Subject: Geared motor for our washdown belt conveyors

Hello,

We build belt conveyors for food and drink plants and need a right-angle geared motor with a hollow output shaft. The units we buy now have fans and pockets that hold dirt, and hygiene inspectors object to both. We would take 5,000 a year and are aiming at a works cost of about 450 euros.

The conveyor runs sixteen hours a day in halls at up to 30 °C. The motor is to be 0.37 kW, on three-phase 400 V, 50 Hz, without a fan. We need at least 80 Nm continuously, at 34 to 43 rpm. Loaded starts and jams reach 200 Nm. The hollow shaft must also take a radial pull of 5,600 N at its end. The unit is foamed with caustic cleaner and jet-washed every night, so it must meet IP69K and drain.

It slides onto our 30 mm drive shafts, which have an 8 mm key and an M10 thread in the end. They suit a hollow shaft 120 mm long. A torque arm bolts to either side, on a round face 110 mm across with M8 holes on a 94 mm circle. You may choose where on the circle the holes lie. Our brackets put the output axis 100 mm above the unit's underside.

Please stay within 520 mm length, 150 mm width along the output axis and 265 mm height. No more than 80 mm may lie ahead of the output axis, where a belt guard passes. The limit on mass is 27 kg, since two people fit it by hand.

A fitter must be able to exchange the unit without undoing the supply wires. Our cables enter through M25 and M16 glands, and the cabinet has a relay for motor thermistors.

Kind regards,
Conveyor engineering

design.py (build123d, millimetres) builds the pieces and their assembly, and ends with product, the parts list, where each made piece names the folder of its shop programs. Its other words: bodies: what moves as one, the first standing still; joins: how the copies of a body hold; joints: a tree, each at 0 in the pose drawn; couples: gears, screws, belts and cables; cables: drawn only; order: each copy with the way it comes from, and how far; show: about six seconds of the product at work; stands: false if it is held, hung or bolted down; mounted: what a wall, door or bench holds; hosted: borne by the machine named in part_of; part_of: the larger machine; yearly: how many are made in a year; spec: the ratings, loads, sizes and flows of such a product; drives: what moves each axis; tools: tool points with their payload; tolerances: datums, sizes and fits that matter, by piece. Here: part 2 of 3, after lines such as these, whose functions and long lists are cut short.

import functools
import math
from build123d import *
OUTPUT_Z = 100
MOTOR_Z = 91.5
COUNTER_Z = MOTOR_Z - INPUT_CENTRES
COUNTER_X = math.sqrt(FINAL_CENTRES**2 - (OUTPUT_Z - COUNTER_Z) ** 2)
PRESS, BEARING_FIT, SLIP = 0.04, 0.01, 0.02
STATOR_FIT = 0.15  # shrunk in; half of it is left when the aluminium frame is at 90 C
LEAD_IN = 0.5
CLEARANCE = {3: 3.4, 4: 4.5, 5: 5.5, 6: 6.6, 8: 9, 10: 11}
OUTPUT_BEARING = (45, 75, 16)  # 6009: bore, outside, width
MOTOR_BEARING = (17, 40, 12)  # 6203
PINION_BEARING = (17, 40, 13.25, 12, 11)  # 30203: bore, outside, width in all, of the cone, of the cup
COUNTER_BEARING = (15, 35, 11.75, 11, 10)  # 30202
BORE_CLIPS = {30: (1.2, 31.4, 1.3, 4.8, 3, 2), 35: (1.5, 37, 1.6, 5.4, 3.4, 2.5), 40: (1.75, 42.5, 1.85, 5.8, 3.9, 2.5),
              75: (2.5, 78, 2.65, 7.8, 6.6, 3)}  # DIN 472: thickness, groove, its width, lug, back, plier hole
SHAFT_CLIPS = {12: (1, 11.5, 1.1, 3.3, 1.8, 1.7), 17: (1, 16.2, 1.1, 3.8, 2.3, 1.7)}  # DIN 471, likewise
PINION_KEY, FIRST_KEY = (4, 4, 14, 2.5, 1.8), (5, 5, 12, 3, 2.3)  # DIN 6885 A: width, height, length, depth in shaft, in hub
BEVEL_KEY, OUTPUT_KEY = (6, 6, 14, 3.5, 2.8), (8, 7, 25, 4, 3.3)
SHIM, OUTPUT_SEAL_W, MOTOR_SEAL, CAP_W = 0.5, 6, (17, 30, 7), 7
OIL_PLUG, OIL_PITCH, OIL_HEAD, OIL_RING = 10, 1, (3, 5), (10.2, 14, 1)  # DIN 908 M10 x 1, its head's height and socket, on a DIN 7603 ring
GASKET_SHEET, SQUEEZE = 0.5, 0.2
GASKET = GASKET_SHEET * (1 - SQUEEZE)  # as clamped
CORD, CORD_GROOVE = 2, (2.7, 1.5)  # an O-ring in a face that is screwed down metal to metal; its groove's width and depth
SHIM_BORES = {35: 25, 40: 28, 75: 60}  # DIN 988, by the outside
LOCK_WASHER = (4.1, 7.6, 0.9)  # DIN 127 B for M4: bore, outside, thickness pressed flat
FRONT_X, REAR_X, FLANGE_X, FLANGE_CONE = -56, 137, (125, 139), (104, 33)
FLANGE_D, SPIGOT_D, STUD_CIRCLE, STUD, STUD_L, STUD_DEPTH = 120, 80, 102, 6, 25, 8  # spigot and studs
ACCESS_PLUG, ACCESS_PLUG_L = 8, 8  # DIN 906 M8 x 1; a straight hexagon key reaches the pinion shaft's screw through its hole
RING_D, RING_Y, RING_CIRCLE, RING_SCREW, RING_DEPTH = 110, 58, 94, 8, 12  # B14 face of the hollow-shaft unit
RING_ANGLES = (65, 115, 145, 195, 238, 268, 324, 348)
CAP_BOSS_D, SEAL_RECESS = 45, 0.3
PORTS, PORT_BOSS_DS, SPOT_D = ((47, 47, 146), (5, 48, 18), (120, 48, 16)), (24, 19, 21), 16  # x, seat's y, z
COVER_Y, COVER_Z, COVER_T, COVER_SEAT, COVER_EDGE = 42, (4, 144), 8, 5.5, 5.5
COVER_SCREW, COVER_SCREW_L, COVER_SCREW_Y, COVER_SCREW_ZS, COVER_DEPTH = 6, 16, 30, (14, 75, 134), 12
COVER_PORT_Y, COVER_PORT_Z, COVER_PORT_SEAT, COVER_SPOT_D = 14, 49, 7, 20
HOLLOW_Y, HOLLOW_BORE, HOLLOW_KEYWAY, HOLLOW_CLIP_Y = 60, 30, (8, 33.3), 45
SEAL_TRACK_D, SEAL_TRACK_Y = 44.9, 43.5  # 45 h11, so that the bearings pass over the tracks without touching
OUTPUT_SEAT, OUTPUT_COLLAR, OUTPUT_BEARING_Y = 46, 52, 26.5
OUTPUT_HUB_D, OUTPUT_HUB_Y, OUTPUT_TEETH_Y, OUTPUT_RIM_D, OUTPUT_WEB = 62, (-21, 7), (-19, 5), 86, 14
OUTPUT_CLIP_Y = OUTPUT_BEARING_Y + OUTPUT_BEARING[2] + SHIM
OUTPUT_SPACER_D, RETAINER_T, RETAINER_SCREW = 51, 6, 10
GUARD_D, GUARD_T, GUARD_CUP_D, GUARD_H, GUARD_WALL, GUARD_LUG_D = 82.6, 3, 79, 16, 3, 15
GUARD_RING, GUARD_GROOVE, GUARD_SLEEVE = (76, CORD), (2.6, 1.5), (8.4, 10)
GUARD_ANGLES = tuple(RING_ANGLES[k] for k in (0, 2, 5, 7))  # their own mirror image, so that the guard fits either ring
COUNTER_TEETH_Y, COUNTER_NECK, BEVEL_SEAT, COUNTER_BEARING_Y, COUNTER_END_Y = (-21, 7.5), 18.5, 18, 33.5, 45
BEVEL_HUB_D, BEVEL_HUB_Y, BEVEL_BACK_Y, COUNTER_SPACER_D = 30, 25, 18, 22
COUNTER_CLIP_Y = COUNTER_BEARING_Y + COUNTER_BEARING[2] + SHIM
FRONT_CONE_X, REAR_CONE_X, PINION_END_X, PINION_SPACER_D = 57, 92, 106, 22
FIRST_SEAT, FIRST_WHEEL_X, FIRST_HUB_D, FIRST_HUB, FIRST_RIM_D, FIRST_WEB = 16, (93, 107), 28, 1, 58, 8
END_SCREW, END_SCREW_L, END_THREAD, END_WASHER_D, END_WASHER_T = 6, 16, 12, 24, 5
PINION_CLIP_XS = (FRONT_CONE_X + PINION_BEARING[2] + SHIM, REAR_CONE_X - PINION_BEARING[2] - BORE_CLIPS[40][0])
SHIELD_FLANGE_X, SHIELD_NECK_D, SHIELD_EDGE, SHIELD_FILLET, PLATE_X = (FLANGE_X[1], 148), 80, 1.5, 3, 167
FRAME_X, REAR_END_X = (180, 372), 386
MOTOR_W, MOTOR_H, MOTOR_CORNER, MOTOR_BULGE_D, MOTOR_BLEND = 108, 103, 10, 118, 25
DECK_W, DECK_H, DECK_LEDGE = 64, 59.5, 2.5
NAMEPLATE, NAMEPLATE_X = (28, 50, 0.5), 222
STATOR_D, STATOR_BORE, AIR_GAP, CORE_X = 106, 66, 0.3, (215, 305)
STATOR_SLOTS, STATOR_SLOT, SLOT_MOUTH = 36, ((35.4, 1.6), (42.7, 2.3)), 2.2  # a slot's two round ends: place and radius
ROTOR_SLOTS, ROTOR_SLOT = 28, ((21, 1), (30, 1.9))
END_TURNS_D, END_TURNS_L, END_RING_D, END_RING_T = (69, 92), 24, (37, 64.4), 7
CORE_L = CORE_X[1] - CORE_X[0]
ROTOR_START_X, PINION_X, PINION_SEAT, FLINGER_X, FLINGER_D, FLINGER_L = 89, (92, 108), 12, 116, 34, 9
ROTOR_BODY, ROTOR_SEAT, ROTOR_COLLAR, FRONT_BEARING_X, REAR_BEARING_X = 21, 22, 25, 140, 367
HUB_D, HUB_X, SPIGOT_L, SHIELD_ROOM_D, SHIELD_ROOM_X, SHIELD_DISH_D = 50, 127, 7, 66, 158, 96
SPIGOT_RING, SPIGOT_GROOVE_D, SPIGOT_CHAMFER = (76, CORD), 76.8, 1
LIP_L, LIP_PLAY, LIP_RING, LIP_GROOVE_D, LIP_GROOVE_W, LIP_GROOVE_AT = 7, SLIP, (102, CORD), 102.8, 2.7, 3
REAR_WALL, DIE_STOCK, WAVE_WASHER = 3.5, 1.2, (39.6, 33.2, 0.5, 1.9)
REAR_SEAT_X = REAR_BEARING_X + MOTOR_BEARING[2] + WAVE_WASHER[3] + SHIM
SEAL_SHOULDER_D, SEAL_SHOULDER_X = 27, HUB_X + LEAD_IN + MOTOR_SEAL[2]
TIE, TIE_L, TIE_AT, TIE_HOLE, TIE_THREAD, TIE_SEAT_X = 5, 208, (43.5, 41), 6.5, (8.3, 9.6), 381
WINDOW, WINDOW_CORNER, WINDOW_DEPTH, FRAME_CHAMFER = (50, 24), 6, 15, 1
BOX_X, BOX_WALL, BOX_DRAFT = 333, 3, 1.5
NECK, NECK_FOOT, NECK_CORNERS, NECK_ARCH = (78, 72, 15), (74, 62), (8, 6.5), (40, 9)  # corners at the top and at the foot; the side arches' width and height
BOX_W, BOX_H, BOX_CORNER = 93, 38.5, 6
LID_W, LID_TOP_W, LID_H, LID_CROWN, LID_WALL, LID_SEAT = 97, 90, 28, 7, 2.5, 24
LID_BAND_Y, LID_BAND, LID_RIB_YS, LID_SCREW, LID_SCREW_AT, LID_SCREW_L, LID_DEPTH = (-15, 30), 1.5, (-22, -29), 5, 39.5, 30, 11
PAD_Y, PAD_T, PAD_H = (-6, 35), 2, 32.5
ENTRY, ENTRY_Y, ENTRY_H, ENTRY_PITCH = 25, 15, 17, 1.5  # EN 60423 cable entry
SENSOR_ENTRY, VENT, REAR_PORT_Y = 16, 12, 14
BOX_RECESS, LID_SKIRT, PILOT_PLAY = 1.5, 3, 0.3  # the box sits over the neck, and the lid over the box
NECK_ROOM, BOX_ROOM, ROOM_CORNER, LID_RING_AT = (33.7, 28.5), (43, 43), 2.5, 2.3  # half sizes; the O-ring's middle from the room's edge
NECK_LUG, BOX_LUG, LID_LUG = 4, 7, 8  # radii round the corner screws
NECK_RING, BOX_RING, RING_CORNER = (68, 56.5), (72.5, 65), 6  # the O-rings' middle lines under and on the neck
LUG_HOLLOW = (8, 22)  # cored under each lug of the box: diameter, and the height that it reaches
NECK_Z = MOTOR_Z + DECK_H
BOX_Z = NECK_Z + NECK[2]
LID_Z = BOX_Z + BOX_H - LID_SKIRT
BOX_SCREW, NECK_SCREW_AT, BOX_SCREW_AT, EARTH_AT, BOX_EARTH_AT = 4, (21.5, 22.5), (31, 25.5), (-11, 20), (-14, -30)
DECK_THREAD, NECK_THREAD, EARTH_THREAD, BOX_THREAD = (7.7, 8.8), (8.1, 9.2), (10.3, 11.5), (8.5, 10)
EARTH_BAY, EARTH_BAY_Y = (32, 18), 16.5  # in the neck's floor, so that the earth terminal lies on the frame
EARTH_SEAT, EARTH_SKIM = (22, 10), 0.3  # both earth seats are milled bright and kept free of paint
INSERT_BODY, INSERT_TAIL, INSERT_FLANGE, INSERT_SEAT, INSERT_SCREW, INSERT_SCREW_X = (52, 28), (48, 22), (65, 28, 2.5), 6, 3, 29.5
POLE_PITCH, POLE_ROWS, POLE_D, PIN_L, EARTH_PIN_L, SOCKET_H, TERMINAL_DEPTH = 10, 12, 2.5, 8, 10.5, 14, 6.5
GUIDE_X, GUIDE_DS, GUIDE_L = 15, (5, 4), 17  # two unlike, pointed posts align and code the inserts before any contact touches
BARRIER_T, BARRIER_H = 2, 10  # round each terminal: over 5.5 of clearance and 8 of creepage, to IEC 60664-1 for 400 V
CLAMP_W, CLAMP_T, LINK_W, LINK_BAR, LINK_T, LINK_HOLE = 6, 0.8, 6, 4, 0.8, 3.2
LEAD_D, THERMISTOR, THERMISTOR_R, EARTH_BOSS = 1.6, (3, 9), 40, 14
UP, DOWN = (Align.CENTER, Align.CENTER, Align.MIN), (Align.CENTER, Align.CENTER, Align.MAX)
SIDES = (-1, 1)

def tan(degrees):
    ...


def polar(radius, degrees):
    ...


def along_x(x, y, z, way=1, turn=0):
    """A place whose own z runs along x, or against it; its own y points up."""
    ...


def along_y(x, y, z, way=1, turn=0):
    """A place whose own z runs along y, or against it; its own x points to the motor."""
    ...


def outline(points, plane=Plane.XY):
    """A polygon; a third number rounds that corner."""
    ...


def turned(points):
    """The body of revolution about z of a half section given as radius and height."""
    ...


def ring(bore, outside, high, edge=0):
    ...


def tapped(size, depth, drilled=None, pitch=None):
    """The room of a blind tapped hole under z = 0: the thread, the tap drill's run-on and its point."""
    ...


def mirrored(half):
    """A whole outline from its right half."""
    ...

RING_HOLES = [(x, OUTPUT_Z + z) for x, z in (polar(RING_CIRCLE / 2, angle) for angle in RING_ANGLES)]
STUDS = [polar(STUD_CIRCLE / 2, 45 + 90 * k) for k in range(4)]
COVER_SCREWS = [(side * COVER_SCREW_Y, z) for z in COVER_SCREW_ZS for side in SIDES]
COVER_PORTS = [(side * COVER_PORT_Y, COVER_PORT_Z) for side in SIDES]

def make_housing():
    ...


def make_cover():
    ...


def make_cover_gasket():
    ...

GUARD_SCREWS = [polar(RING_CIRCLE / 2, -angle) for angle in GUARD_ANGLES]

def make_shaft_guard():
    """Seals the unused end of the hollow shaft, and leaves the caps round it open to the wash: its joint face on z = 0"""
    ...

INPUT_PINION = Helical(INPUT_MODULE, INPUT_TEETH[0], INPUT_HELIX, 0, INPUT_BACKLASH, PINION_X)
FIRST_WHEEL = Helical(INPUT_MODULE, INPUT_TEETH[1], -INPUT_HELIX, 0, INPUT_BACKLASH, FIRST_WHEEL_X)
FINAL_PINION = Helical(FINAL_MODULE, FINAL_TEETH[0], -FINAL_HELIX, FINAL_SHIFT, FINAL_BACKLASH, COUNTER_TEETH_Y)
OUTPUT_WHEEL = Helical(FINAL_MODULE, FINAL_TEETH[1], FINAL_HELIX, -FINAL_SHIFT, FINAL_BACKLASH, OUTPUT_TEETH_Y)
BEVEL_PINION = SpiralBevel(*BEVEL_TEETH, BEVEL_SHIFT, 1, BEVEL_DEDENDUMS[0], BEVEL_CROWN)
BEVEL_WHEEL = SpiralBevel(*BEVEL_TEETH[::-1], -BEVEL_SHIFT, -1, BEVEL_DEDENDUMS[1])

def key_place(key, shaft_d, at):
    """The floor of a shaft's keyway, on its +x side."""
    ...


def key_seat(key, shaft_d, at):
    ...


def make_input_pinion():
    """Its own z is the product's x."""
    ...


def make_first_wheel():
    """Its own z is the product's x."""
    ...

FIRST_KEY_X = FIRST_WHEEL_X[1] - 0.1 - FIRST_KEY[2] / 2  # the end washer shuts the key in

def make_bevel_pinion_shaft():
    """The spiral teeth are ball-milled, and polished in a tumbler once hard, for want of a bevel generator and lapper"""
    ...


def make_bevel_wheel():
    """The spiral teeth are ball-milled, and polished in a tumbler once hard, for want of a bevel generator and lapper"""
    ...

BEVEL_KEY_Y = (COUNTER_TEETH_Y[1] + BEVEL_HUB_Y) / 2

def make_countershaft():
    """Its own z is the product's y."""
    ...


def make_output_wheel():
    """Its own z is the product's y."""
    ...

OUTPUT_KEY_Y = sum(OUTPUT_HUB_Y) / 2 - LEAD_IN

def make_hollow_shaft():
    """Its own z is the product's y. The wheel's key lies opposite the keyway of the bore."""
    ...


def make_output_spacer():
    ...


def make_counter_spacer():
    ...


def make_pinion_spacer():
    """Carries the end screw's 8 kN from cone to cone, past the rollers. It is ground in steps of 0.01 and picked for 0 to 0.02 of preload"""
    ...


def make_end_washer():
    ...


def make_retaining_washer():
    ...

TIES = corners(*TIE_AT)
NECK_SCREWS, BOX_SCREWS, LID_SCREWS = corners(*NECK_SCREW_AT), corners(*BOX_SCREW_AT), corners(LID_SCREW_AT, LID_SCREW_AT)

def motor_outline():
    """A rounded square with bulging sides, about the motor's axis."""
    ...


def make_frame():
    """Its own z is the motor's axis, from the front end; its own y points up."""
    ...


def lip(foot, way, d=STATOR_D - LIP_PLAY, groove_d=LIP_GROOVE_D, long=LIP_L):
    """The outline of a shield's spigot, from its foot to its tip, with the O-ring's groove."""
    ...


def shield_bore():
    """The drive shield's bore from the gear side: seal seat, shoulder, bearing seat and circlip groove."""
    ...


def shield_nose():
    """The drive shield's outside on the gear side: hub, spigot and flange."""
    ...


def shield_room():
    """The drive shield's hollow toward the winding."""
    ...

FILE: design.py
def make_drive_shield():
    """Its own z is the product's x."""
    face, back = SHIELD_FLANGE_X
    with BuildPart() as shield:
        with BuildSketch(Plane.XY.offset(PLATE_X)):
            add(motor_outline())
        extrude(amount=FRAME_X[0] - PLATE_X)
        fillet(shield.faces().sort_by(Axis.Z)[0].edges(), 2)
        add(turned([(0, HUB_X), *shield_nose(), (FLANGE_D / 2, back, SHIELD_EDGE), (SHIELD_NECK_D / 2, back, SHIELD_FILLET), (SHIELD_NECK_D / 2, PLATE_X, SHIELD_FILLET),
                    (SHIELD_NECK_D / 2 + 5, PLATE_X), *lip(FRAME_X[0], 1), (0, FRAME_X[0] + LIP_L)]))
        add(turned([(0, HUB_X), *shield_bore(), *shield_room(), (0, FRAME_X[0] + LIP_L)]), mode=Mode.SUBTRACT)
        with Locations(*[(x, y, face) for x, y in STUDS]):
            Cylinder(CLEARANCE[STUD] / 2, back - face, align=UP, mode=Mode.SUBTRACT)
        with Locations(*[(x, y, FRAME_X[0]) for x, y in TIES]):
            add(tapped(TIE, *TIE_THREAD), mode=Mode.SUBTRACT)
    return shield.part


@functools.cache
def rear_shield_casting():
    """The closed rear shield as it leaves the die, with stock on its spigot, joint face and bearing seat. Its own z is the product's x."""
    face, tip, floor, hub = FRAME_X[1] - DIE_STOCK, FRAME_X[1] - LIP_L - DIE_STOCK, REAR_END_X - REAR_WALL, MOTOR_BEARING[1] / 2
    with BuildPart() as shield:
        extrude(Plane.XY.offset(face) * motor_outline(), REAR_END_X - face, taper=2)
        fillet(shield.faces().sort_by(Axis.Z)[-1].edges(), 3)
        add(turned([(0, tip), (STATOR_D / 2 + DIE_STOCK, tip), (STATOR_D / 2 + DIE_STOCK + 0.3, face), (0, face)]))
        with BuildPart(mode=Mode.SUBTRACT) as pocket:
            add(turned([(hub + 4, tip), (SHIELD_DISH_D / 2 + 1.5, tip), (SHIELD_DISH_D / 2 + 0.8, floor, 1.5), (hub + 4.7, floor, 1.5)]))
            for k in range(3):
                with Locations(Rot(0, 0, 60 * k)):
                    add(tapered(STATOR_D, 3.4, 1, FRAME_X[1], floor + 1, 2.5), mode=Mode.SUBTRACT)
        add(turned([(0, tip), (hub - DIE_STOCK, tip), (hub - DIE_STOCK - 0.7, REAR_SEAT_X - DIE_STOCK, 1), (hub - 4, REAR_SEAT_X - DIE_STOCK),
                    (hub - 4.3, floor, 1.5), (0, floor)]), mode=Mode.SUBTRACT)
        for x, y in TIES:  # open corner pockets for the screw heads
            add(tapered(22, 22, 5.5, TIE_SEAT_X, REAR_END_X + 1, 3, (x + math.copysign(5.5, x), y + math.copysign(5.5, y))), mode=Mode.SUBTRACT)
    return shield.part


def make_rear_shield():
    tip, seat = FRAME_X[1] - LIP_L, (MOTOR_BEARING[1] + BEARING_FIT) / 2
    with BuildPart() as shield:
        add(rear_shield_casting())
        add(turned([(0, tip - 2 * DIE_STOCK), (MOTOR_W, tip - 2 * DIE_STOCK), (MOTOR_W, FRAME_X[1]), *lip(FRAME_X[1], -1), (seat + LEAD_IN, tip), (seat, tip + LEAD_IN),
                    (seat, REAR_SEAT_X), (0, REAR_SEAT_X)]), mode=Mode.SUBTRACT)
        with Locations(*[(x, y, FRAME_X[1]) for x, y in TIES]):
            Cylinder(CLEARANCE[TIE] / 2, TIE_SEAT_X - FRAME_X[1], align=UP, mode=Mode.SUBTRACT)
    return shield.part


def rotor_shaft_outline():
    spigot, journal, body, seat = (PINION_SEAT + PRESS / 2) / 2, (MOTOR_BEARING[0] + BEARING_FIT) / 2, ROTOR_BODY / 2, (ROTOR_SEAT + PRESS) / 2
    shoulder, end = FRONT_BEARING_X + MOTOR_BEARING[2], REAR_BEARING_X + MOTOR_BEARING[2]
    return [(spigot - LEAD_IN, ROTOR_START_X), (spigot, ROTOR_START_X + LEAD_IN), *clip_groove(PINION_SEAT, spigot, PINION_X[0]), (spigot, PINION_X[1]),
            (journal - 1, PINION_X[1]), (journal, PINION_X[1] + 2.5), *clip_groove(MOTOR_BEARING[0], journal, FRONT_BEARING_X), (journal, shoulder),
            (body, shoulder), (body, CORE_X[0] - 2.5), (seat, CORE_X[0] - 0.5), (seat, CORE_X[1]), (ROTOR_COLLAR / 2, CORE_X[1]), (ROTOR_COLLAR / 2, CORE_X[1] + 5),
            (body, CORE_X[1] + 10), (body, REAR_BEARING_X), (journal, REAR_BEARING_X), (journal, end - LEAD_IN), (journal - LEAD_IN, end)]


def clip_groove(size, radius, held):
    """The groove of a shaft circlip that lies before the face at `held`."""
    _, groove, wide, *_ = SHAFT_CLIPS[size]
    return [(radius, held - wide), (groove / 2, held - wide), (groove / 2, held), (radius, held)]


def make_rotor_shaft():
    """Its own z is the product's x."""
    steps = rotor_shaft_outline()
    with BuildPart() as shaft:
        add(turned([(0, steps[0][1]), *steps, (0, steps[-1][1])]))
        add(key_seat(PINION_KEY, PINION_SEAT, sum(PINION_X) / 2), mode=Mode.SUBTRACT)
    return shaft.part


def flinger_outline():
    bore = (MOTOR_BEARING[0] + BEARING_FIT - PRESS) / 2
    return [(bore + 0.3, 0), (FLINGER_D / 2, 0), (FLINGER_D / 2, 1.5), (bore + 3, 1.5), (bore + 3, FLINGER_L), (bore + 0.3, FLINGER_L), (bore, FLINGER_L - 0.3), (bore, 0.3)]


def make_flinger():
    with BuildPart() as flinger:
        add(turned(flinger_outline()))
    return flinger.part


def make_nameplate():
    with BuildPart() as plate:
        with BuildSketch():
            RectangleRounded(*NAMEPLATE[:2], 2)
        extrude(amount=NAMEPLATE[2])
    return plate.part


# ---------------------------------------------------------------- terminal box

def tapered(long, wide, corner, low, high, draft=BOX_DRAFT, at=(0, 0)):
    """A rounded block that has the given size at `high` and narrows toward `low`."""
    less = abs(high - low) * tan(draft)
    with BuildPart() as block:
        for z, inset in ((high, 0), (low, less)):
            with BuildSketch(Plane.XY.offset(z)):
                with Locations(at):
                    RectangleRounded(long - 2 * inset, wide - 2 * inset, corner - inset)
        loft(ruled=True)
    return block.part


def post(d, low, high, draft=2):
    """A boss that is d across at `high` and widens toward `low`."""
    return turned([(0, low), (d / 2 + abs(high - low) * tan(draft), low), (d / 2, high), (0, high)])


def lugged(half, screw_at, lug, grow=0):
    """The outline of a room that leaves a lug in each corner for a screw, grown all round."""
    (x, y), (a, b), r = (size + grow for size in half), (at - lug + grow for at in screw_at), ROOM_CORNER + grow
    return outline(mirrored([(a, -y, r), (a, -b, lug - grow), (x, -b, r), (x, b, r), (a, b, lug - grow), (a, y, r)]))


def lofted(*sections):
    """Straight sides between flat outlines, each given with its height."""
    with BuildPart() as body:
        loft([Pos(0, 0, z) * shape for shape, z in sections], ruled=True)
    return body.part


def lugged_room(half, screw_at, lug, mouth, floor, draft):
    return lofted((lugged(half, screw_at, lug), mouth), (lugged(half, screw_at, lug, -abs(floor - mouth) * tan(draft)), floor))


def rounded(size, corner, grow=0):
    with BuildSketch() as sketch:
        RectangleRounded(size[0] + 2 * grow, size[1] + 2 * grow, corner + grow)
    return sketch.sketch


def neck_ring_line(grow=0):
    return rounded(NECK_RING, RING_CORNER, grow)


def box_ring_line(grow=0):
    return rounded(BOX_RING, RING_CORNER, grow)


def lid_ring_line(grow=0):
    """It passes inside the four screws."""
    return lugged(BOX_ROOM, LID_SCREWS[2], LID_LUG, LID_RING_AT + grow)


def cord_groove(line, face, way):
    """The cast groove of an O-ring along this line, sunk from a face upward (1) or downward (-1)."""
    wide, deep = CORD_GROOVE
    outer, inner = (lofted((line(side * (wide / 2 + 0.1)), face), (line(side * (wide / 2 - 0.1)), face + way * deep)) for side in (1, -1))
    with BuildPart() as groove:
        add(outer)
        add(inner, mode=Mode.SUBTRACT)
    return groove.part


def floored(room):
    return room.fillet(1, room.faces().sort_by(Axis.Z)[0].edges())


def core_pin(d, mouth, tip):
    return post(d - 2 * abs(tip - mouth) * tan(BOX_DRAFT), mouth, tip, BOX_DRAFT)


INSERT_SCREWS = [(side * INSERT_SCREW_X, 0) for side in SIDES]


def insert_bosses():
    return [tapered(11, 11, 2, INSERT_SEAT, 2, 5, at) for at in INSERT_SCREWS]


@functools.cache
def neck_casting():
    high, (arch_w, arch_h) = NECK[2], NECK_ARCH
    with BuildPart() as neck:
        add(lofted(*[(rounded(NECK, NECK_CORNERS[0], -down * tan(BOX_DRAFT)), high - down) for down in (0, BOX_RECESS)], (rounded(NECK_FOOT, NECK_CORNERS[1]), 0)))
        with BuildPart(mode=Mode.SUBTRACT) as arches:
            with BuildSketch(Plane.XZ):
                with BuildLine():
                    ThreePointArc((-arch_w / 2, 0), (0, arch_h), (arch_w / 2, 0))
                    Line((arch_w / 2, 0), (-arch_w / 2, 0))
                make_face()
            extrude(amount=NECK[1], both=True)
            extrude(outline(mirrored([(NECK_FOOT[1] / 2 + 0.1, 0), (NECK_FOOT[1] / 2 + 0.1 + high * tan(3), high)]), Plane.YZ), arch_w, both=True, mode=Mode.SUBTRACT)
        add(floored(lugged_room(NECK_ROOM, BOX_SCREW_AT, NECK_LUG, high, BOX_WALL, 3)), mode=Mode.SUBTRACT)
        with Locations(*BOX_SCREWS):
            add(core_pin(3.1, high, high - 9), mode=Mode.SUBTRACT)
        add(insert_bosses())
        add(tapered(*WINDOW, 4, 0, INSERT_SEAT + 1, 3), mode=Mode.SUBTRACT)
        add(tapered(*EARTH_BAY, 4, 0, BOX_WALL, 3, (0, EARTH_BAY_Y)), mode=Mode.SUBTRACT)
        add([cord_groove(neck_ring_line, 0, 1), cord_groove(box_ring_line, high, -1)], mode=Mode.SUBTRACT)
    return neck.part


def make_box_neck():
    with BuildPart() as neck:
        add(neck_casting())
        with Locations(*[(x, y, NECK[2]) for x, y in BOX_SCREWS]):
            add(tapped(BOX_SCREW, *BOX_THREAD), mode=Mode.SUBTRACT)
        for size, places in ((CLEARANCE[BOX_SCREW], NECK_SCREWS), (INSERT_SCREW, INSERT_SCREWS)):
            with Locations(*places):
                Cylinder(size / 2, INSERT_SEAT, align=UP, mode=Mode.SUBTRACT)
    return neck.part


PAD_X = BOX_W / 2 + PAD_T
BOX_PORTS = [(-1, ENTRY_Y, ENTRY), (1, REAR_PORT_Y, SENSOR_ENTRY), (1, -REAR_PORT_Y, VENT)]  # which end, y, thread


def make_lug_filling():
    """Resin, poured flush into the hollow under a lug so that no water stands there"""
    return core_pin(LUG_HOLLOW[0], -BOX_RECESS, LUG_HOLLOW[1])


@functools.cache
def box_casting():
    """The box as it leaves the die, with stock on the two entry pads and the earth boss. Its joint with the neck lies on z = 0."""
    with BuildPart() as box:
        add([tapered(BOX_W, BOX_W, BOX_CORNER, end, PAD_H, 1) for end in (-BOX_RECESS, BOX_H)])
        add(tapered(10, PAD_Y[1] - PAD_Y[0], 1.5, -BOX_RECESS, PAD_H, 1, (4 - PAD_X, sum(PAD_Y) / 2)))
        add(tapered(10, 4 * REAR_PORT_Y, 1.5, -BOX_RECESS, PAD_H, 1, (PAD_X - 4, 0)))
        add(floored(lugged_room(BOX_ROOM, LID_SCREWS[2], BOX_LUG, BOX_H, BOX_WALL, BOX_DRAFT)), mode=Mode.SUBTRACT)
        add(lofted((rounded(NECK, NECK_CORNERS[0], PILOT_PLAY), 0), (rounded(NECK, NECK_CORNERS[0], PILOT_PLAY + LEAD_IN), -BOX_RECESS)), mode=Mode.SUBTRACT)
        with Locations(*LID_SCREWS):
            add([core_pin(3.9, BOX_H, BOX_H - LID_DEPTH), make_lug_filling()], mode=Mode.SUBTRACT)
        add(insert_bosses())
        with Locations(BOX_EARTH_AT):
            add(post(8.5, 1, EARTH_BOSS + EARTH_SKIM, 3))
            add(core_pin(3.1, EARTH_BOSS + EARTH_SKIM, EARTH_BOSS - 8.5), mode=Mode.SUBTRACT)
        add(tapered(INSERT_BODY[0] + 1.4, INSERT_BODY[1] + 1.4, 3, 0, INSERT_SEAT + 1, 3), mode=Mode.SUBTRACT)
    return box.part


def make_box():
    with BuildPart() as box:
        add(box_casting())
        Box(2 * PAD_X, 2 * BOX_W, 2 * BOX_H, mode=Mode.INTERSECT)
        for end, y, thread in BOX_PORTS:
            with Locations(along_x(end * PAD_X, y, ENTRY_H, end)):
                Cylinder(thread / 2, 8, align=DOWN, mode=Mode.SUBTRACT)
        with Locations(*[(x, y, BOX_H) for x, y in LID_SCREWS]):
            add(tapped(LID_SCREW, LID_DEPTH), mode=Mode.SUBTRACT)
        with Locations((*BOX_EARTH_AT, EARTH_BOSS)):
            Cylinder(EARTH_SEAT[1] / 2, EARTH_SKIM, align=UP, mode=Mode.SUBTRACT)
            add(tapped(BOX_SCREW, *EARTH_THREAD), mode=Mode.SUBTRACT)
        for size, places in ((CLEARANCE[BOX_SCREW], BOX_SCREWS), (INSERT_SCREW, [(side * INSERT_SCREW_X, 0) for side in SIDES])):
            with Locations(*places):
                Cylinder(size / 2, INSERT_SEAT, align=UP, mode=Mode.SUBTRACT)
    return box.part


def crown(rise):
    """All that lies under the lid's arched top, lifted by rise."""
    half = LID_TOP_W / 2
    radius = (half**2 + LID_CROWN**2) / (2 * LID_CROWN)
    with BuildPart() as arch:
        with Locations((0, 0, LID_H + LID_CROWN - radius)):
            Cylinder(radius + rise, 2 * LID_W, rotation=(90, 0, 0))
    return arch.part


@functools.cache
def lid_casting():
    """The lid without its screw holes."""
    lean, top = math.degrees(math.atan((LID_W - LID_TOP_W) / 2 / LID_H)), LID_H + LID_CROWN + 4
    with BuildPart() as lid:
        add(tapered(LID_W, LID_W, BOX_CORNER + 2.5, top, 0, lean))
        add(crown(0), mode=Mode.INTERSECT)
        fillet(lid.faces().sort_by(Axis.Z)[-1].edges(), 2)
        with BuildPart() as band:
            add(tapered(LID_W + 2 * LID_BAND, LID_BAND_Y[1] - LID_BAND_Y[0] + 6, 7, top, 0, lean - 0.5, (0, sum(LID_BAND_Y) / 2)))
            add(crown(LID_BAND), mode=Mode.INTERSECT)
            fillet(band.faces().sort_by(Axis.Z)[-1].edges(), 1.2)
        for y in LID_RIB_YS:
            with BuildPart() as rib:
                add(tapered(LID_TOP_W - 6, 4.5, 2.2, top, LID_H - 2, 5, (0, y)))
                add(crown(1), mode=Mode.INTERSECT)
        with BuildPart(mode=Mode.SUBTRACT) as room:
            add(lugged_room(BOX_ROOM, LID_SCREWS[2], LID_LUG, LID_SKIRT, top, 2))
            add(crown(-LID_WALL), mode=Mode.INTERSECT)
        add(lofted(*[(rounded((BOX_W, BOX_W), BOX_CORNER, play), z) for play, z in ((2 * PILOT_PLAY, 0), (PILOT_PLAY, LID_SKIRT))]), mode=Mode.SUBTRACT)
        add(cord_groove(lid_ring_line, LID_SKIRT, 1), mode=Mode.SUBTRACT)
        for x, y in LID_SCREWS:  # open corner pockets for the screw heads, which drain
            add(tapered(22, 22, 5.5, LID_SEAT, top, 3, (x + math.copysign(5, x), y + math.copysign(5, y))), mode=Mode.SUBTRACT)
    return lid.part


def lid_holes():
    return [Pos(x, y) * post(CLEARANCE[LID_SCREW], LID_SKIRT, LID_SEAT, BOX_DRAFT) for x, y in LID_SCREWS]


def make_box_lid():
    with BuildPart() as lid:
        add(lid_casting())
        add(lid_holes(), mode=Mode.SUBTRACT)
    return lid.part


# Two rows of five poles. Near row: U2, V2, W2, earth of the box, thermistor. Far row, by the cable entry: U1, V1, W1, the supply's earth, thermistor.
NEAR_POLES, FAR_POLES = ([(POLE_PITCH * (k - 2), side * POLE_ROWS / 2) for k in range(5)] for side in SIDES)
POLES, STAR_POLES, LINE_POLES = NEAR_POLES + FAR_POLES, NEAR_POLES[:3], FAR_POLES[:3]
EARTH_POLES, SENSOR_POLES = zip(NEAR_POLES[3:], FAR_POLES[3:])


def make_star_link():
    """A comb about its middle hole: its bar passes outside the barriers, and a finger reaches into each cell."""
    half, root = LINK_W / 2, (POLE_ROWS - INSERT_BODY[1]) / 2 - 0.5
    comb = mirrored([(POLE_PITCH + half, root - LINK_BAR, 1.5), (POLE_PITCH + half, half, 1.5), (POLE_PITCH - half, half, 1.5),
                     (POLE_PITCH - half, root, 1), (half, root, 1), (half, half, 1.5)])
    with BuildPart() as link:
        with BuildSketch():
            add(outline(comb))
            with GridLocations(POLE_PITCH, 0, len(STAR_POLES), 1):
                Circle(LINK_HOLE / 2, mode=Mode.SUBTRACT)
        extrude(amount=LINK_T)
    return link.part


# ---------------------------------------------------------------- bought parts

def slot(ends, less=0):
    """A pear-shaped slot on the x axis: two round ends and the lines that touch both."""
    (near, small), (far, large) = [(place, radius - less) for place, radius in ends]
    lean = 90 + math.degrees(math.asin((large - small) / (far - near)))
    a, b = (Vector(place, 0) + Vector(*polar(radius, lean)) for place, radius in ((near, small), (far, large)))
    with BuildSketch() as sketch:
        with BuildLine():
            ThreePointArc(a, (near - small, 0), (a.X, -a.Y))
            Line((a.X, -a.Y), (b.X, -b.Y))
            ThreePointArc((b.X, -b.Y), (far + large, 0), b)
            Line(b, a)
        make_face()
    return sketch.sketch


def make_stator_core():
    """The stack of laminations."""
    with BuildPart() as core:
        with BuildSketch():
            Circle((STATOR_D + STATOR_FIT) / 2)
            Circle(STATOR_BORE / 2, mode=Mode.SUBTRACT)
            with PolarLocations(0, STATOR_SLOTS):
                add(slot(STATOR_SLOT), mode=Mode.SUBTRACT)
            with PolarLocations(STATOR_BORE / 2 + 1, STATOR_SLOTS):
                Rectangle(3, SLOT_MOUTH, mode=Mode.SUBTRACT)
        extrude(amount=CORE_L)
    return core.part


def make_winding():
    """The coil sides with their liners, and the laced end turns"""
    inner, outer = (d / 2 for d in END_TURNS_D)
    with BuildPart() as winding:
        with BuildSketch(Plane.XY.offset(-5)):
            with PolarLocations(0, STATOR_SLOTS):
                add(slot(STATOR_SLOT, 0.02))
        extrude(amount=CORE_L + 10)
        for near, far in ((-2, -END_TURNS_L), (CORE_L + 2, CORE_L + END_TURNS_L)):
            add(turned([(inner - 1, near), (outer, near), (outer, far, 2.5), (inner, far, 2.5)]))
    return winding.part


def make_rotor_core():
    """The stack of laminations, without the skew of its slots"""
    with BuildPart() as core:
        with BuildSketch():
            Circle(STATOR_BORE / 2 - AIR_GAP)
            Circle(ROTOR_SEAT / 2, mode=Mode.SUBTRACT)
            with PolarLocations(0, ROTOR_SLOTS):
                add(slot(ROTOR_SLOT), mode=Mode.SUBTRACT)
        extrude(amount=CORE_L)
    return core.part


def make_cage():
    """Bars and two end rings, cast in the rotor's stack."""
    inner, outer = (d / 2 for d in END_RING_D)
    with BuildPart() as cage:
        with BuildSketch():
            with PolarLocations(0, ROTOR_SLOTS):
                add(slot(ROTOR_SLOT))
        extrude(amount=CORE_L)
        for near, far in ((0, -END_RING_T), (CORE_L, CORE_L + END_RING_T)):
            add(turned([(inner, near), (outer, near), (outer - 0.6, far, 1), (inner + 0.6, far, 1)]))
    return cage.part


def race(bearing):
    """Pitch radius and ball diameter."""
    bore, outside, _ = bearing
    return (bore + outside) / 4, 0.29 * (outside - bore)


def ball_bearing_outer(bearing):
    """The outer ring with the two seals that keep the grease in."""
    (_, outside, wide), (pitch, ball) = bearing, race(bearing)
    with BuildPart() as outer:
        add(ring(2 * pitch + 0.6 * ball, outside, wide, 0.4))
        with Locations((0, 0, wide / 2)):
            Torus(pitch, ball / 2 + 0.03, mode=Mode.SUBTRACT)
        with Locations((0, 0, 0.6), (0, 0, wide - 1.6)):
            add(ring(2 * pitch - 0.6 * ball + 0.2, 2 * pitch + ball, 1))
    return outer.part


def ball_bearing_inner(bearing, balls):
    (bore, _, wide), (pitch, ball) = bearing, race(bearing)
    with BuildPart() as inner:
        add(ring(bore, 2 * pitch - 0.6 * ball, wide, 0.4))
        with Locations((0, 0, wide / 2 - 0.6)):
            add(ring(2 * pitch - 0.4 * ball, 2 * pitch + 0.4 * ball, 1.2))
        with Locations((0, 0, wide / 2)), PolarLocations(pitch, balls):
            Sphere(ball / 2, rotation=(0, 0, 180))
    return inner.part


def taper_race(bearing):
    """The rollers' diameter, the outer raceway's slope, and its radius at the cup's back."""
    bore, outside, wide, *_ = bearing
    roller, slope = 0.23 * (outside - bore), tan(13)
    return roller, slope, (bore + outside) / 4 + roller / 2 - slope * wide / 2


def taper_cup(bearing):
    """Its back lies on z = 0."""
    (_, outside, _, _, wide), (_, slope, radius) = bearing, taper_race(bearing)
    return turned([(radius + 0.03, 0), (outside / 2, 0, 0.6), (outside / 2, wide), (radius + 0.03 + slope * wide, wide)])


def taper_cone(bearing):
    (bore, _, total, wide, _), (roller, slope, radius) = bearing, taper_race(bearing)
    apex, outer = -radius / slope, math.atan(slope)
    reach = (total / 2 - apex) / math.cos(outer)
    half = math.atan(roller / 2 / reach)
    low, high = (reach + side * 0.33 * wide for side in SIDES)
    track = [((z - apex) * math.tan(outer - 2 * half) + 0.1, z) for z in (total - 0.9 * wide, total - 0.16 * wide)]
    with BuildPart() as cone:
        add(turned([(bore / 2, total - wide), (track[0][0] + 0.5, total - wide), (track[0][0] + 0.5, track[0][1]), *track,
                    (track[1][0] + 1.5, track[1][1]), (track[1][0] + 1.5, total), (bore / 2, total, 0.6)]))
        with PolarLocations(0, 13), Locations(Pos(0, 0, apex) * Rot(0, math.degrees(outer - half), 0) * Pos(0, 0, low)):
            Cone(low * math.tan(half), high * math.tan(half), high - low, align=UP)
    return cone.part


def shaft_seal(shaft, outside, wide):
    """As fitted, its jacket and lips squeezed. The air side lies on z = 0; a dust lip and the sprung main lip touch the shaft."""
    r, big = shaft / 2, outside / 2
    return turned([(big - 0.4, 0), (big, 0.5), (big, wide - 0.5), (big - 0.4, wide), (big - 1.6, wide), (big - 1.8, 1.8), (r + 2.2, 1.8), (r + 2.2, 0.55 * wide),
                   (r + 3, 0.6 * wide), (r + 3, 0.9 * wide), (r + 1.3, 0.95 * wide), (r, 0.72 * wide), (r + 1.2, 1.8), (r, 0.7), (r, 0.3), (r + 1.6, 0.6),
                   (r + 3.5, 0.6), (r + 4, 0)])


def make_bore_cap():
    big = COUNTER_BEARING[1] / 2
    return turned([(0, 0), (big - 0.4, 0), (big, 0.5), (big, CAP_W - 0.7), (big - 0.4, CAP_W), (big - 1.6, CAP_W), (big - 1.8, 1.6), (0, 1.6)])


def bore_circlip(size):
    thick, groove, _, lug, back, hole = BORE_CLIPS[size]
    outer, gap = groove / 2, 2.7 * hole
    with BuildPart() as clip:
        with BuildSketch():
            Circle(outer)
            with Locations((0, -0.2 * back)):
                Circle(outer - 0.8 * back, mode=Mode.SUBTRACT)
            with Locations((0, -outer)):
                Rectangle(gap + 4 * hole, 2 * lug + 2)
            Circle(outer, mode=Mode.INTERSECT)
            Rectangle(gap, 2 * outer, align=(Align.CENTER, Align.MAX), mode=Mode.SUBTRACT)
            with Locations(*[(side * (gap / 2 + hole), lug + 1 - hole - outer) for side in SIDES]):
                Circle(hole / 2, mode=Mode.SUBTRACT)
        extrude(amount=thick)
    return clip.part


def shaft_circlip(size):
    thick, groove, _, lug, back, hole = SHAFT_CLIPS[size]
    inner, gap = groove / 2, 2 * hole
    with BuildPart() as clip:
        with BuildSketch():
            with Locations((0, 0.2 * back)):
                Circle(inner + 0.8 * back)
            Rectangle(gap + 4 * hole, 2 * (inner + lug), align=(Align.CENTER, Align.MAX))
            Circle(inner + lug, mode=Mode.INTERSECT)
            Circle(inner, mode=Mode.SUBTRACT)
            Rectangle(gap, 2 * (inner + lug), align=(Align.CENTER, Align.MAX), mode=Mode.SUBTRACT)
            with Locations(*[(side * 2 * hole, -math.sqrt((inner + lug - hole) ** 2 - 4 * hole**2)) for side in SIDES]):
                Circle(hole / 2, mode=Mode.SUBTRACT)
        extrude(amount=thick)
    return clip.part


def parallel_key(key):
    with BuildPart() as part:
        with BuildSketch():
            SlotOverall(key[2], key[0])
        extrude(amount=key[1])
        chamfer(part.faces().sort_by(Axis.Z)[0].edges() + part.faces().sort_by(Axis.Z)[-1].edges(), 0.2)
    return part.part


def make_wave_washer():
    """At its working height, where it presses with 70 N; free, it stands 3.55 high."""
    outside, bore, thick, high = WAVE_WASHER
    wave = (high - thick) / 2
    rims = [Edge.make_spline([(*polar(d / 2, a), wave + wave * math.cos(math.radians(3 * a))) for a in range(0, 360, 10)], periodic=True) for d in (bore, outside)]
    with BuildPart() as washer:
        extrude(Face.make_surface_from_curves(*rims), thick, dir=(0, 0, 1))
    return washer.part


def shim_ring(outside):
    return ring(SHIM_BORES[outside], outside - 0.1, SHIM)


def make_lock_washer():
    """Pressed flat; free, it stands twice as high."""
    bore, outside, thick = LOCK_WASHER
    with BuildPart() as washer:
        add(ring(bore, outside, thick))
        with Locations((outside / 2, 0, thick / 2)):
            Box(outside / 2, 0.3, 4 * thick, rotation=(30, 0, 0), mode=Mode.SUBTRACT)
    return washer.part


def o_ring(bore, cord):
    with BuildPart() as part:
        Torus((bore + cord) / 2, cord / 2)
    return part.part


def laid_o_ring(line):
    """A round O-ring as it lies in a groove along this line."""
    path = line().wire()
    with BuildPart() as part:
        with BuildSketch(Plane(path @ 0, (0, 0, 1), path % 0)):
            Circle(CORD / 2)
        sweep(path=path)
    return part.part


def shank(size, long):
    end = 0.6 if size > 4 else 0.12 * size
    return [(0, -long), (size / 2 - end, -long), (size / 2, end - long), (size / 2, 0)]


def socket_head(points, flats, deep):
    with BuildPart() as part:
        add(turned(points))
        with BuildSketch(Plane.XY.offset(points[-1][1])):
            RegularPolygon(flats / 2, 6, major_radius=False)
        extrude(amount=-deep, mode=Mode.SUBTRACT)
    return part.part


def cap_screw(size, long):
    head, flats = {4: (7, 3), 5: (8.5, 4), 6: (10, 5)}[size]
    return socket_head([*shank(size, long), (head / 2, 0), (head / 2, 0.9 * size), (head / 2 - 0.1 * size, size), (0, size)], flats, 0.55 * size)


def button_screw(size, long):
    return socket_head([*shank(size, long), (0.875 * size, 0), (0.875 * size, 0.08 * size), (0.72 * size, 0.42 * size, 0.6 * size), (0.35 * size, 0.55 * size), (0, 0.55 * size)], 5, 2.6)


def pan_screw(size, long):
    head, high = {3: (5.6, 2.4), 4: (8, 3.1)}[size]
    with BuildPart() as screw:
        add(turned([*shank(size, long), (head / 2, 0), (head / 2, high, 0.55 * high), (0, high)]))
        with Locations((0, 0, high)), PolarLocations(0, 2, 0, 180):
            Box(0.5 * head, 0.2 * size, 0.6 * high, align=DOWN, mode=Mode.SUBTRACT)
    return screw.part


def hexagon(flats, high):
    with BuildPart() as head:
        with BuildSketch():
            RegularPolygon(flats / 2, 6, major_radius=False)
        extrude(amount=high)
        add(turned([(0, 0), (0.49 * flats, 0), (0.6 * flats, 0.07 * flats), (0.6 * flats, high - 0.07 * flats), (0.49 * flats, high), (0, high)]), mode=Mode.INTERSECT)
    return head.part


def hex_bolt(size, long):
    with BuildPart() as bolt:
        add(hexagon(*{6: (10, 4), 10: (16, 6.4)}[size]))
        add(turned([*shank(size, long), (0, 0)]))
    return bolt.part


def make_flange_nut():
    with BuildPart() as nut:
        add(hexagon(10, 5.2))
        add(turned([(0, 5.2), (4.7, 5.2), (4.7, 7, 0.7), (0, 7)]))  # holds the nylon ring
        Cylinder(STUD / 2, 7, align=UP, mode=Mode.SUBTRACT)
    return nut.part


def make_stud():
    return turned([*shank(STUD, STUD_L), (0, 0)])


def screw_plug(size, long, collar, high, flats):
    return socket_head([*shank(size, long), (collar / 2, 0), (collar / 2, high, 0.6 * high), (0, high)], flats, high + 1)


def make_access_plug():
    return socket_head([*shank(ACCESS_PLUG, ACCESS_PLUG_L), (0, 0)], 4, 4)


def make_socket_cap():
    """Closes the hexagon socket of an oil plug; z = 0 is the plug's top."""
    with BuildPart() as cap:
        with BuildSketch():
            RegularPolygon(OIL_HEAD[1] / 2, 6, major_radius=False)
        extrude(amount=-OIL_HEAD[0])
        add(turned([(0, 0), (5, 0), (5, 0.3), (2.5, 0.9, 6), (0, 0.9)]))
    return cap.part


def make_breather():
    with BuildPart() as breather:
        add(hexagon(12, 4))
        add(turned([*shank(OIL_PLUG, 8), (OIL_RING[1] / 2, 0), (OIL_RING[1] / 2, 1), (4.5, 1), (4.5, 6, 1.5), (0, 6)]))
        with Locations((0, 0, 3)):
            Cylinder(2, 11, align=DOWN, mode=Mode.SUBTRACT)
            Cylinder(0.6, 14, rotation=(90, 0, 0), mode=Mode.SUBTRACT)
    return breather.part


def make_vent():
    with BuildPart() as vent:
        add(hexagon(17, 3))
        add(turned([*shank(VENT, 6), (7.5, 0), (7.5, 6, 2), (0, 6)]))
        with Locations((0, 0, 4.5)):
            Cylinder(2.5, 10.5, align=DOWN, mode=Mode.SUBTRACT)
            Cylinder(0.6, 17, rotation=(90, 0, 0), mode=Mode.SUBTRACT)
    return vent.part


def make_hole_cap():
    r = RING_SCREW / 2
    return turned([(0, -0.5), (r - 1.2, -0.5), (r - 1.2, -5), (r - 0.4, -5), (r, -4), (r, 0), (r + 1.6, 0), (r + 1.6, 1.6, 1.3), (0, 1.9)])


def insert_body(size, low, high):
    """A connector insert's block and flange."""
    with BuildPart() as insert:
        with BuildSketch(Plane.XY.offset(low)):
            RectangleRounded(*size, 2)
        extrude(amount=high - low)
        with BuildSketch(Plane.XY.offset(INSERT_SEAT)):
            RectangleRounded(*INSERT_FLANGE[:2], 4)
            with Locations(*INSERT_SCREWS):
                Circle(CLEARANCE[INSERT_SCREW] / 2, mode=Mode.SUBTRACT)
        extrude(amount=INSERT_FLANGE[2])
    return insert.part


INSERT_TOP = INSERT_SEAT + INSERT_FLANGE[2]
EARTH_BARREL, BARREL_Z = (EARTH_POLES[1][0], INSERT_TAIL[1] / 2 + 2, 3.5), -2
GUIDES = [((side * GUIDE_X, 0), d) for side, d in zip(SIDES, GUIDE_DS)]
PINS = [(pole, EARTH_PIN_L if pole in EARTH_POLES else PIN_L) for pole in POLES]

def make_pin_insert():
    """The two earth pins, which make first and break last, are one with the barrel on the side."""
    with BuildPart() as insert:
        add(insert_body(INSERT_TAIL, 1, INSERT_TOP))
        for pole, long in PINS:
            with Locations((*pole, INSERT_TOP)):
                add(turned([(0, 0), (POLE_D / 2, 0), (POLE_D / 2, long, 1), (0, long)]))
        for at, d in GUIDES:
            with Locations((*at, INSERT_TOP)):
                add(turned([(0, 0), (d / 2 - 0.1, 0), (d / 2 - 0.1, GUIDE_L - d), (0.4, GUIDE_L), (0, GUIDE_L)]))
        with Locations(*[(*pole, BARREL_Z) for pole in POLES if pole not in EARTH_POLES]):
            Cylinder(1.6, 4, align=UP)
        with Locations(along_y(*EARTH_BARREL)):
            Cylinder(1.6, 4, align=DOWN)
    return insert.part


def make_socket_insert():
    """Each terminal lies in a walled cell of its own, open to the side for its wire. The two earth poles are joined inside."""
    low = INSERT_TOP + 0.5 - NECK[2]
    with BuildPart() as insert:
        add(insert_body(INSERT_BODY, low, SOCKET_H + BARRIER_H))
        with Locations(*[(x, math.copysign(BARRIER_T + INSERT_BODY[1], y) / 2, SOCKET_H) for x, y in POLES]):
            Box(POLE_PITCH - BARRIER_T, INSERT_BODY[1], BARRIER_H, align=UP, mode=Mode.SUBTRACT)
        for at, d, deep, funnel in (*[(pole, POLE_D, long, LEAD_IN) for pole, long in PINS], *[(at, d, GUIDE_L, 1.5) for at, d in GUIDES]):
            with Locations((*at, low)):
                add(turned([(0, 0), (d / 2 + funnel, 0), (d / 2, 2 * funnel), (d / 2, deep), (0, deep)]), mode=Mode.SUBTRACT)
        with Locations(*[(x, y, SOCKET_H) for x, y in POLES]):
            Cylinder(INSERT_SCREW / 2, TERMINAL_DEPTH, align=DOWN, mode=Mode.SUBTRACT)
    return insert.part


def make_clamp_plate():
    with BuildPart() as plate:
        with BuildSketch():
            RectangleRounded(CLAMP_W, CLAMP_W + 1, 0.5)
            Circle(LINK_HOLE / 2, mode=Mode.SUBTRACT)
        extrude(amount=CLAMP_T)
    return plate.part


LUG_T, LUG_L, LUG_BARREL = 0.8, 13, 3.4


def make_ring_terminal():
    with BuildPart() as lug:
        with BuildSketch():
            Circle(4)
            Rectangle(LUG_L - 4, LUG_BARREL - 0.4, align=(Align.MIN, Align.CENTER))
            Circle(2.15, mode=Mode.SUBTRACT)
        extrude(amount=LUG_T)
        with Locations(along_x(LUG_L, 0, LUG_BARREL / 2 + 0.1)):
            Cylinder(LUG_BARREL / 2, 6, align=DOWN)
    return lug.part


def make_thermistor():
    with BuildPart() as bead:
        with BuildSketch():
            SlotOverall(THERMISTOR[1], THERMISTOR[0], rotation=90)
        extrude(amount=THERMISTOR[0])
        fillet(bead.faces().sort_by(Axis.Z)[-1].edges(), 1)
    return bead.part


# ---------------------------------------------------------------- assembly

def meshing(gear, turn, mate, toward):
    """The turn at which the mate's teeth stand in the gear's gaps; `toward` points from the gear to the mate."""
    return (toward + 180 + (180 - gear.teeth * (turn + gear.twist(mate.span[0]) - toward)) / mate.teeth) % (360 / mate.teeth)


OUTPUT_TURN = -90  # the bore's keyway points down
COUNTER_TURN = meshing(OUTPUT_WHEEL, OUTPUT_TURN, FINAL_PINION, math.degrees(math.atan2(OUTPUT_Z - COUNTER_Z, COUNTER_X)))
PINION_TURN = (180 - BEVEL_WHEEL.teeth * COUNTER_TURN) / BEVEL_PINION.teeth % (360 / BEVEL_PINION.teeth) + 720 / BEVEL_PINION.teeth
ROTOR_TURN = meshing(FIRST_WHEEL, PINION_TURN, INPUT_PINION, 90)
OUTPUT, COUNTER = along_y(0, 0, OUTPUT_Z, 1, OUTPUT_TURN), along_y(COUNTER_X, 0, COUNTER_Z, 1, COUNTER_TURN)
PINION, ROTOR, MOTOR = along_x(0, 0, COUNTER_Z, 1, PINION_TURN), along_x(0, 0, MOTOR_Z, 1, ROTOR_TURN), along_x(0, 0, MOTOR_Z)
COVER = along_x(FRONT_X - GASKET, 0, 0, -1)
AT_NECK, AT_BOX, AT_LID = (Pos(BOX_X, 0, z) for z in (NECK_Z, BOX_Z, LID_Z))
GUARD = along_y(0, RING_Y, OUTPUT_Z)
RETAINER_Y = HOLLOW_CLIP_Y + BORE_CLIPS[HOLLOW_BORE][0]
EARTH_SEATS = [AT_NECK * Pos(*EARTH_AT, -EARTH_SKIM), AT_BOX * Pos(*BOX_EARTH_AT, EARTH_BOSS)]
TERMINALS = [AT_BOX * Pos(*pole, SOCKET_H + LINK_T * (pole in STAR_POLES)) for pole in POLES]
END_TURNS_X = CORE_X[1] + END_TURNS_L
THERMISTOR_ANGLES = (30, 270, 150)
SEAL_Y = RING_Y - SEAL_RECESS
OIL_PORTS = [along_y(x, side * y, z, side) for side in SIDES for x, y, z in PORTS] + [COVER * Pos(x, y, COVER_PORT_SEAT) for x, y in COVER_PORTS]
BREATHER_PORT = OIL_PORTS[3]
PLUGGED_PORTS = [port for port in OIL_PORTS if port is not BREATHER_PORT]
CAPPED_HOLES = [along_y(x, side * RING_Y, z, side) for side in SIDES for (x, z), angle in zip(RING_HOLES, RING_ANGLES) if side < 0 or angle not in GUARD_ANGLES]


def lift(z, way=1):
    return Pos(0, 0, z) if way > 0 else Pos(0, 0, z) * Rot(180, 0, 0)


def squeezed(face, sheet):
    """The place of a gasket on this face: it is drawn as cut, and reaches into both faces by what they squeeze it."""
    return lift(face - sheet * SQUEEZE / 2)


def both_sides(x, z, y, way=1):
    """A place on each side of the housing, whose own z points out (1) or in (-1)."""
    return [along_y(x, side * y, z, side * way) for side in SIDES]


if __name__ == "__main__":
    output_outer, output_inner = ball_bearing_outer(OUTPUT_BEARING), ball_bearing_inner(OUTPUT_BEARING, 13)
    motor_outer, motor_inner = ball_bearing_outer(MOTOR_BEARING), ball_bearing_inner(MOTOR_BEARING, 8)
    pinion_cup, pinion_cone, counter_cup, counter_cone = taper_cup(PINION_BEARING), taper_cone(PINION_BEARING), taper_cup(COUNTER_BEARING), taper_cone(COUNTER_BEARING)
    clip_35, clip_40, clip_75 = bore_circlip(35), bore_circlip(40), bore_circlip(75)
    shim_35, shim_40, shim_75 = shim_ring(35), shim_ring(40), shim_ring(75)
    guard_sleeve, earth_washer = ring(*GUARD_SLEEVE, GUARD_T), make_lock_washer()
    output_seal, bore_cap, hole_cap, lip_ring = shaft_seal(SEAL_TRACK_D, OUTPUT_BEARING[1], OUTPUT_SEAL_W), make_bore_cap(), make_hole_cap(), o_ring(*LIP_RING)
    oil_plug, oil_ring, stud, flange_nut = screw_plug(OIL_PLUG, 8, OIL_RING[1], *OIL_HEAD), ring(*OIL_RING), make_stud(), make_flange_nut()
    cover_screw, guard_screw, tie_screw = hex_bolt(COVER_SCREW, COVER_SCREW_L), button_screw(RING_SCREW, 12), cap_screw(TIE, TIE_L)
    box_screw, lid_screw, earth_screw = cap_screw(BOX_SCREW, 10), cap_screw(LID_SCREW, LID_SCREW_L), pan_screw(BOX_SCREW, 8)
    insert_screw, terminal_screw, lug, thermistor = pan_screw(INSERT_SCREW, 8), pan_screw(INSERT_SCREW, 6), make_ring_terminal(), make_thermistor()
    socket_cap, clamp_plate, lug_filling, cord_z = make_socket_cap(), make_clamp_plate(), make_lug_filling(), CORD_GROOVE[1] - CORD / 2
    pinion_seats = [lift(FRONT_CONE_X + PINION_BEARING[2], -1), lift(REAR_CONE_X - PINION_BEARING[2])]
    counter_seats = [lift(side * (COUNTER_CLIP_Y - SHIM), -side) for side in SIDES]
    output_seats = [lift(side * OUTPUT_BEARING_Y, side) for side in SIDES]
    motor_seats = [lift(FRONT_BEARING_X), lift(REAR_BEARING_X)]
    entries = [AT_BOX * along_x(end * PAD_X, y, ENTRY_H, end) for end, y, _ in BOX_PORTS]
    assembly = Compound(children=[
        Pos() * make_housing(),  # Housing-1
        COVER * squeezed(-GASKET, GASKET_SHEET) * make_cover_gasket(),  # Cover gasket-1
        COVER * make_cover(),  # Cover-1
        *[COVER * Pos(x, y, COVER_SEAT) * cover_screw for x, y in COVER_SCREWS],  # Cover screw
        *[port * oil_ring for port in OIL_PORTS],  # Sealing ring
        *[port * lift(OIL_RING[2]) * oil_plug for port in PLUGGED_PORTS],  # Oil plug
        *[port * lift(OIL_RING[2] + OIL_HEAD[0]) * socket_cap for port in PLUGGED_PORTS],  # Socket cap
        BREATHER_PORT * lift(OIL_RING[2]) * make_breather(),  # Breather-1
        *[hole * hole_cap for hole in CAPPED_HOLES],  # Hole cap
        OUTPUT * make_hollow_shaft(),  # Hollow shaft-1
        OUTPUT * key_place(OUTPUT_KEY, OUTPUT_SEAT, OUTPUT_KEY_Y).location * parallel_key(OUTPUT_KEY),  # Output key-1
        OUTPUT * make_output_wheel(),  # Output wheel-1
        OUTPUT * lift(OUTPUT_HUB_Y[1]) * make_output_spacer(),  # Output spacer-1
        *[OUTPUT * seat * output_inner for seat in output_seats],  # Output bearing inner
        *[OUTPUT * seat * output_outer for seat in output_seats],  # Output bearing outer
        *[place * shim_75 for place in both_sides(0, OUTPUT_Z, OUTPUT_CLIP_Y, -1)],  # Output shim
        *[place * clip_75 for place in both_sides(0, OUTPUT_Z, OUTPUT_CLIP_Y)],  # Output circlip
        *[place * output_seal for y in (SEAL_Y - OUTPUT_SEAL_W, SEAL_Y) for place in both_sides(0, OUTPUT_Z, y, -1)],  # Output seal
        OUTPUT * lift(HOLLOW_CLIP_Y) * bore_circlip(HOLLOW_BORE),  # Retaining circlip-1
        OUTPUT * lift(RETAINER_Y) * make_retaining_washer(),  # Retaining washer-1
        OUTPUT * lift(RETAINER_Y + RETAINER_T) * hex_bolt(RETAINER_SCREW, 25),  # Retaining screw-1
        GUARD * lift(GUARD_GROOVE[1] - GUARD_RING[1] / 2) * o_ring(*GUARD_RING),  # Guard O-ring-1
        GUARD * make_shaft_guard(),  # Shaft guard-1
        *[GUARD * Pos(x, y) * guard_sleeve for x, y in GUARD_SCREWS],  # Guard sleeve
        *[GUARD * Pos(x, y, GUARD_T) * guard_screw for x, y in GUARD_SCREWS],  # Guard screw
        COUNTER * make_countershaft(),  # Countershaft-1
        COUNTER * key_place(BEVEL_KEY, BEVEL_SEAT, BEVEL_KEY_Y).location * parallel_key(BEVEL_KEY),  # Bevel wheel key-1
        COUNTER * make_bevel_wheel(),  # Bevel wheel-1
        COUNTER * lift(BEVEL_HUB_Y) * make_counter_spacer(),  # Countershaft spacer-1
        *[COUNTER * seat * counter_cone for seat in counter_seats],  # Countershaft bearing cone
        *[COUNTER * seat * counter_cup for seat in counter_seats],  # Countershaft bearing cup
        *[place * shim_35 for place in both_sides(COUNTER_X, COUNTER_Z, COUNTER_CLIP_Y, -1)],  # Countershaft shim
        *[place * clip_35 for place in both_sides(COUNTER_X, COUNTER_Z, COUNTER_CLIP_Y)],  # Countershaft circlip
        *[place * bore_cap for place in both_sides(COUNTER_X, COUNTER_Z, SEAL_Y, -1)],  # Bore cap
        PINION * lift(COUNTER_X) * make_bevel_pinion_shaft(),  # Bevel pinion shaft-1
        *[PINION * seat * pinion_cone for seat in pinion_seats],  # Pinion bearing cone
        *[PINION * seat * pinion_cup for seat in pinion_seats],  # Pinion bearing cup
        PINION * lift(PINION_CLIP_XS[0], -1) * shim_40,  # Pinion shim-1
        *[along_x(x, 0, COUNTER_Z) * clip_40 for x in PINION_CLIP_XS],  # Pinion circlip
        PINION * key_place(FIRST_KEY, FIRST_SEAT, FIRST_KEY_X).location * parallel_key(FIRST_KEY),  # First wheel key-1
        PINION * make_first_wheel(),  # First wheel-1
        PINION * lift(FRONT_CONE_X + PINION_BEARING[3]) * make_pinion_spacer(),  # Pinion spacer-1
        PINION * lift(FIRST_WHEEL_X[1]) * make_end_washer(),  # End washer-1
        PINION * lift(FIRST_WHEEL_X[1] + END_WASHER_T) * cap_screw(END_SCREW, END_SCREW_L),  # End screw-1
        along_x(FLANGE_X[1] - LEAD_IN, 0, COUNTER_Z) * make_access_plug(),  # Access plug-1
        *[MOTOR * Pos(x, y, FLANGE_X[1] - STUD_DEPTH + STUD_L) * stud for x, y in STUDS],  # Flange stud
        MOTOR * lift(FLANGE_X[1] - LIP_GROOVE_AT) * o_ring(*SPIGOT_RING),  # Flange O-ring-1
        *[MOTOR * Pos(x, y, SHIELD_FLANGE_X[1]) * flange_nut for x, y in STUDS],  # Flange nut
        MOTOR * make_drive_shield(),  # Drive shield-1
        MOTOR * lift(SEAL_SHOULDER_X, -1) * shaft_seal(*MOTOR_SEAL),  # Motor seal-1
        MOTOR * lift(FRONT_BEARING_X + MOTOR_BEARING[2]) * clip_40,  # Shield circlip-1
        *[MOTOR * lift(x + way * LIP_GROOVE_AT) * lip_ring for x, way in zip(FRAME_X, (1, -1))],  # Shield O-ring
        MOTOR * lift(FRAME_X[0]) * make_frame(),  # Frame-1
        MOTOR * make_rear_shield(),  # Rear shield-1
        MOTOR * lift(REAR_SEAT_X, -1) * shim_40,  # Rear shim-1
        MOTOR * lift(REAR_SEAT_X - SHIM, -1) * make_wave_washer(),  # Wave washer-1
        *[MOTOR * Pos(x, y, TIE_SEAT_X) * tie_screw for x, y in TIES],  # Tie screw
        Pos(NAMEPLATE_X, 0, MOTOR_Z + DECK_H) * make_nameplate(),  # Nameplate-1
        MOTOR * lift(CORE_X[0]) * make_stator_core(),  # Stator core-1
        MOTOR * lift(CORE_X[0]) * make_winding(),  # Winding-1
        *[MOTOR * Rot(0, 0, angle) * Pos(THERMISTOR_R, 0, END_TURNS_X) * thermistor for angle in THERMISTOR_ANGLES],  # Thermistor
        ROTOR * make_rotor_shaft(),  # Rotor shaft-1
        ROTOR * lift(CORE_X[0]) * make_rotor_core(),  # Rotor core-1
        ROTOR * lift(CORE_X[0]) * make_cage(),  # Cage-1
        *[ROTOR * seat * motor_inner for seat in motor_seats],  # Motor bearing inner
        *[MOTOR * seat * motor_outer for seat in motor_seats],  # Motor bearing outer
        ROTOR * lift(FRONT_BEARING_X, -1) * shaft_circlip(MOTOR_BEARING[0]),  # Rotor circlip-1
        ROTOR * lift(FLINGER_X) * make_flinger(),  # Flinger-1
        ROTOR * key_place(PINION_KEY, PINION_SEAT, sum(PINION_X) / 2).location * parallel_key(PINION_KEY),  # Input pinion key-1
        ROTOR * make_input_pinion(),  # Input pinion-1
        ROTOR * lift(PINION_X[0], -1) * shaft_circlip(PINION_SEAT),  # Input pinion circlip-1
        AT_NECK * lift(cord_z) * laid_o_ring(neck_ring_line),  # Neck O-ring-1
        AT_NECK * make_box_neck(),  # Box neck-1
        *[AT_NECK * Pos(x, y, BOX_WALL) * box_screw for x, y in NECK_SCREWS],  # Neck screw
        AT_NECK * make_pin_insert(),  # Pin insert-1
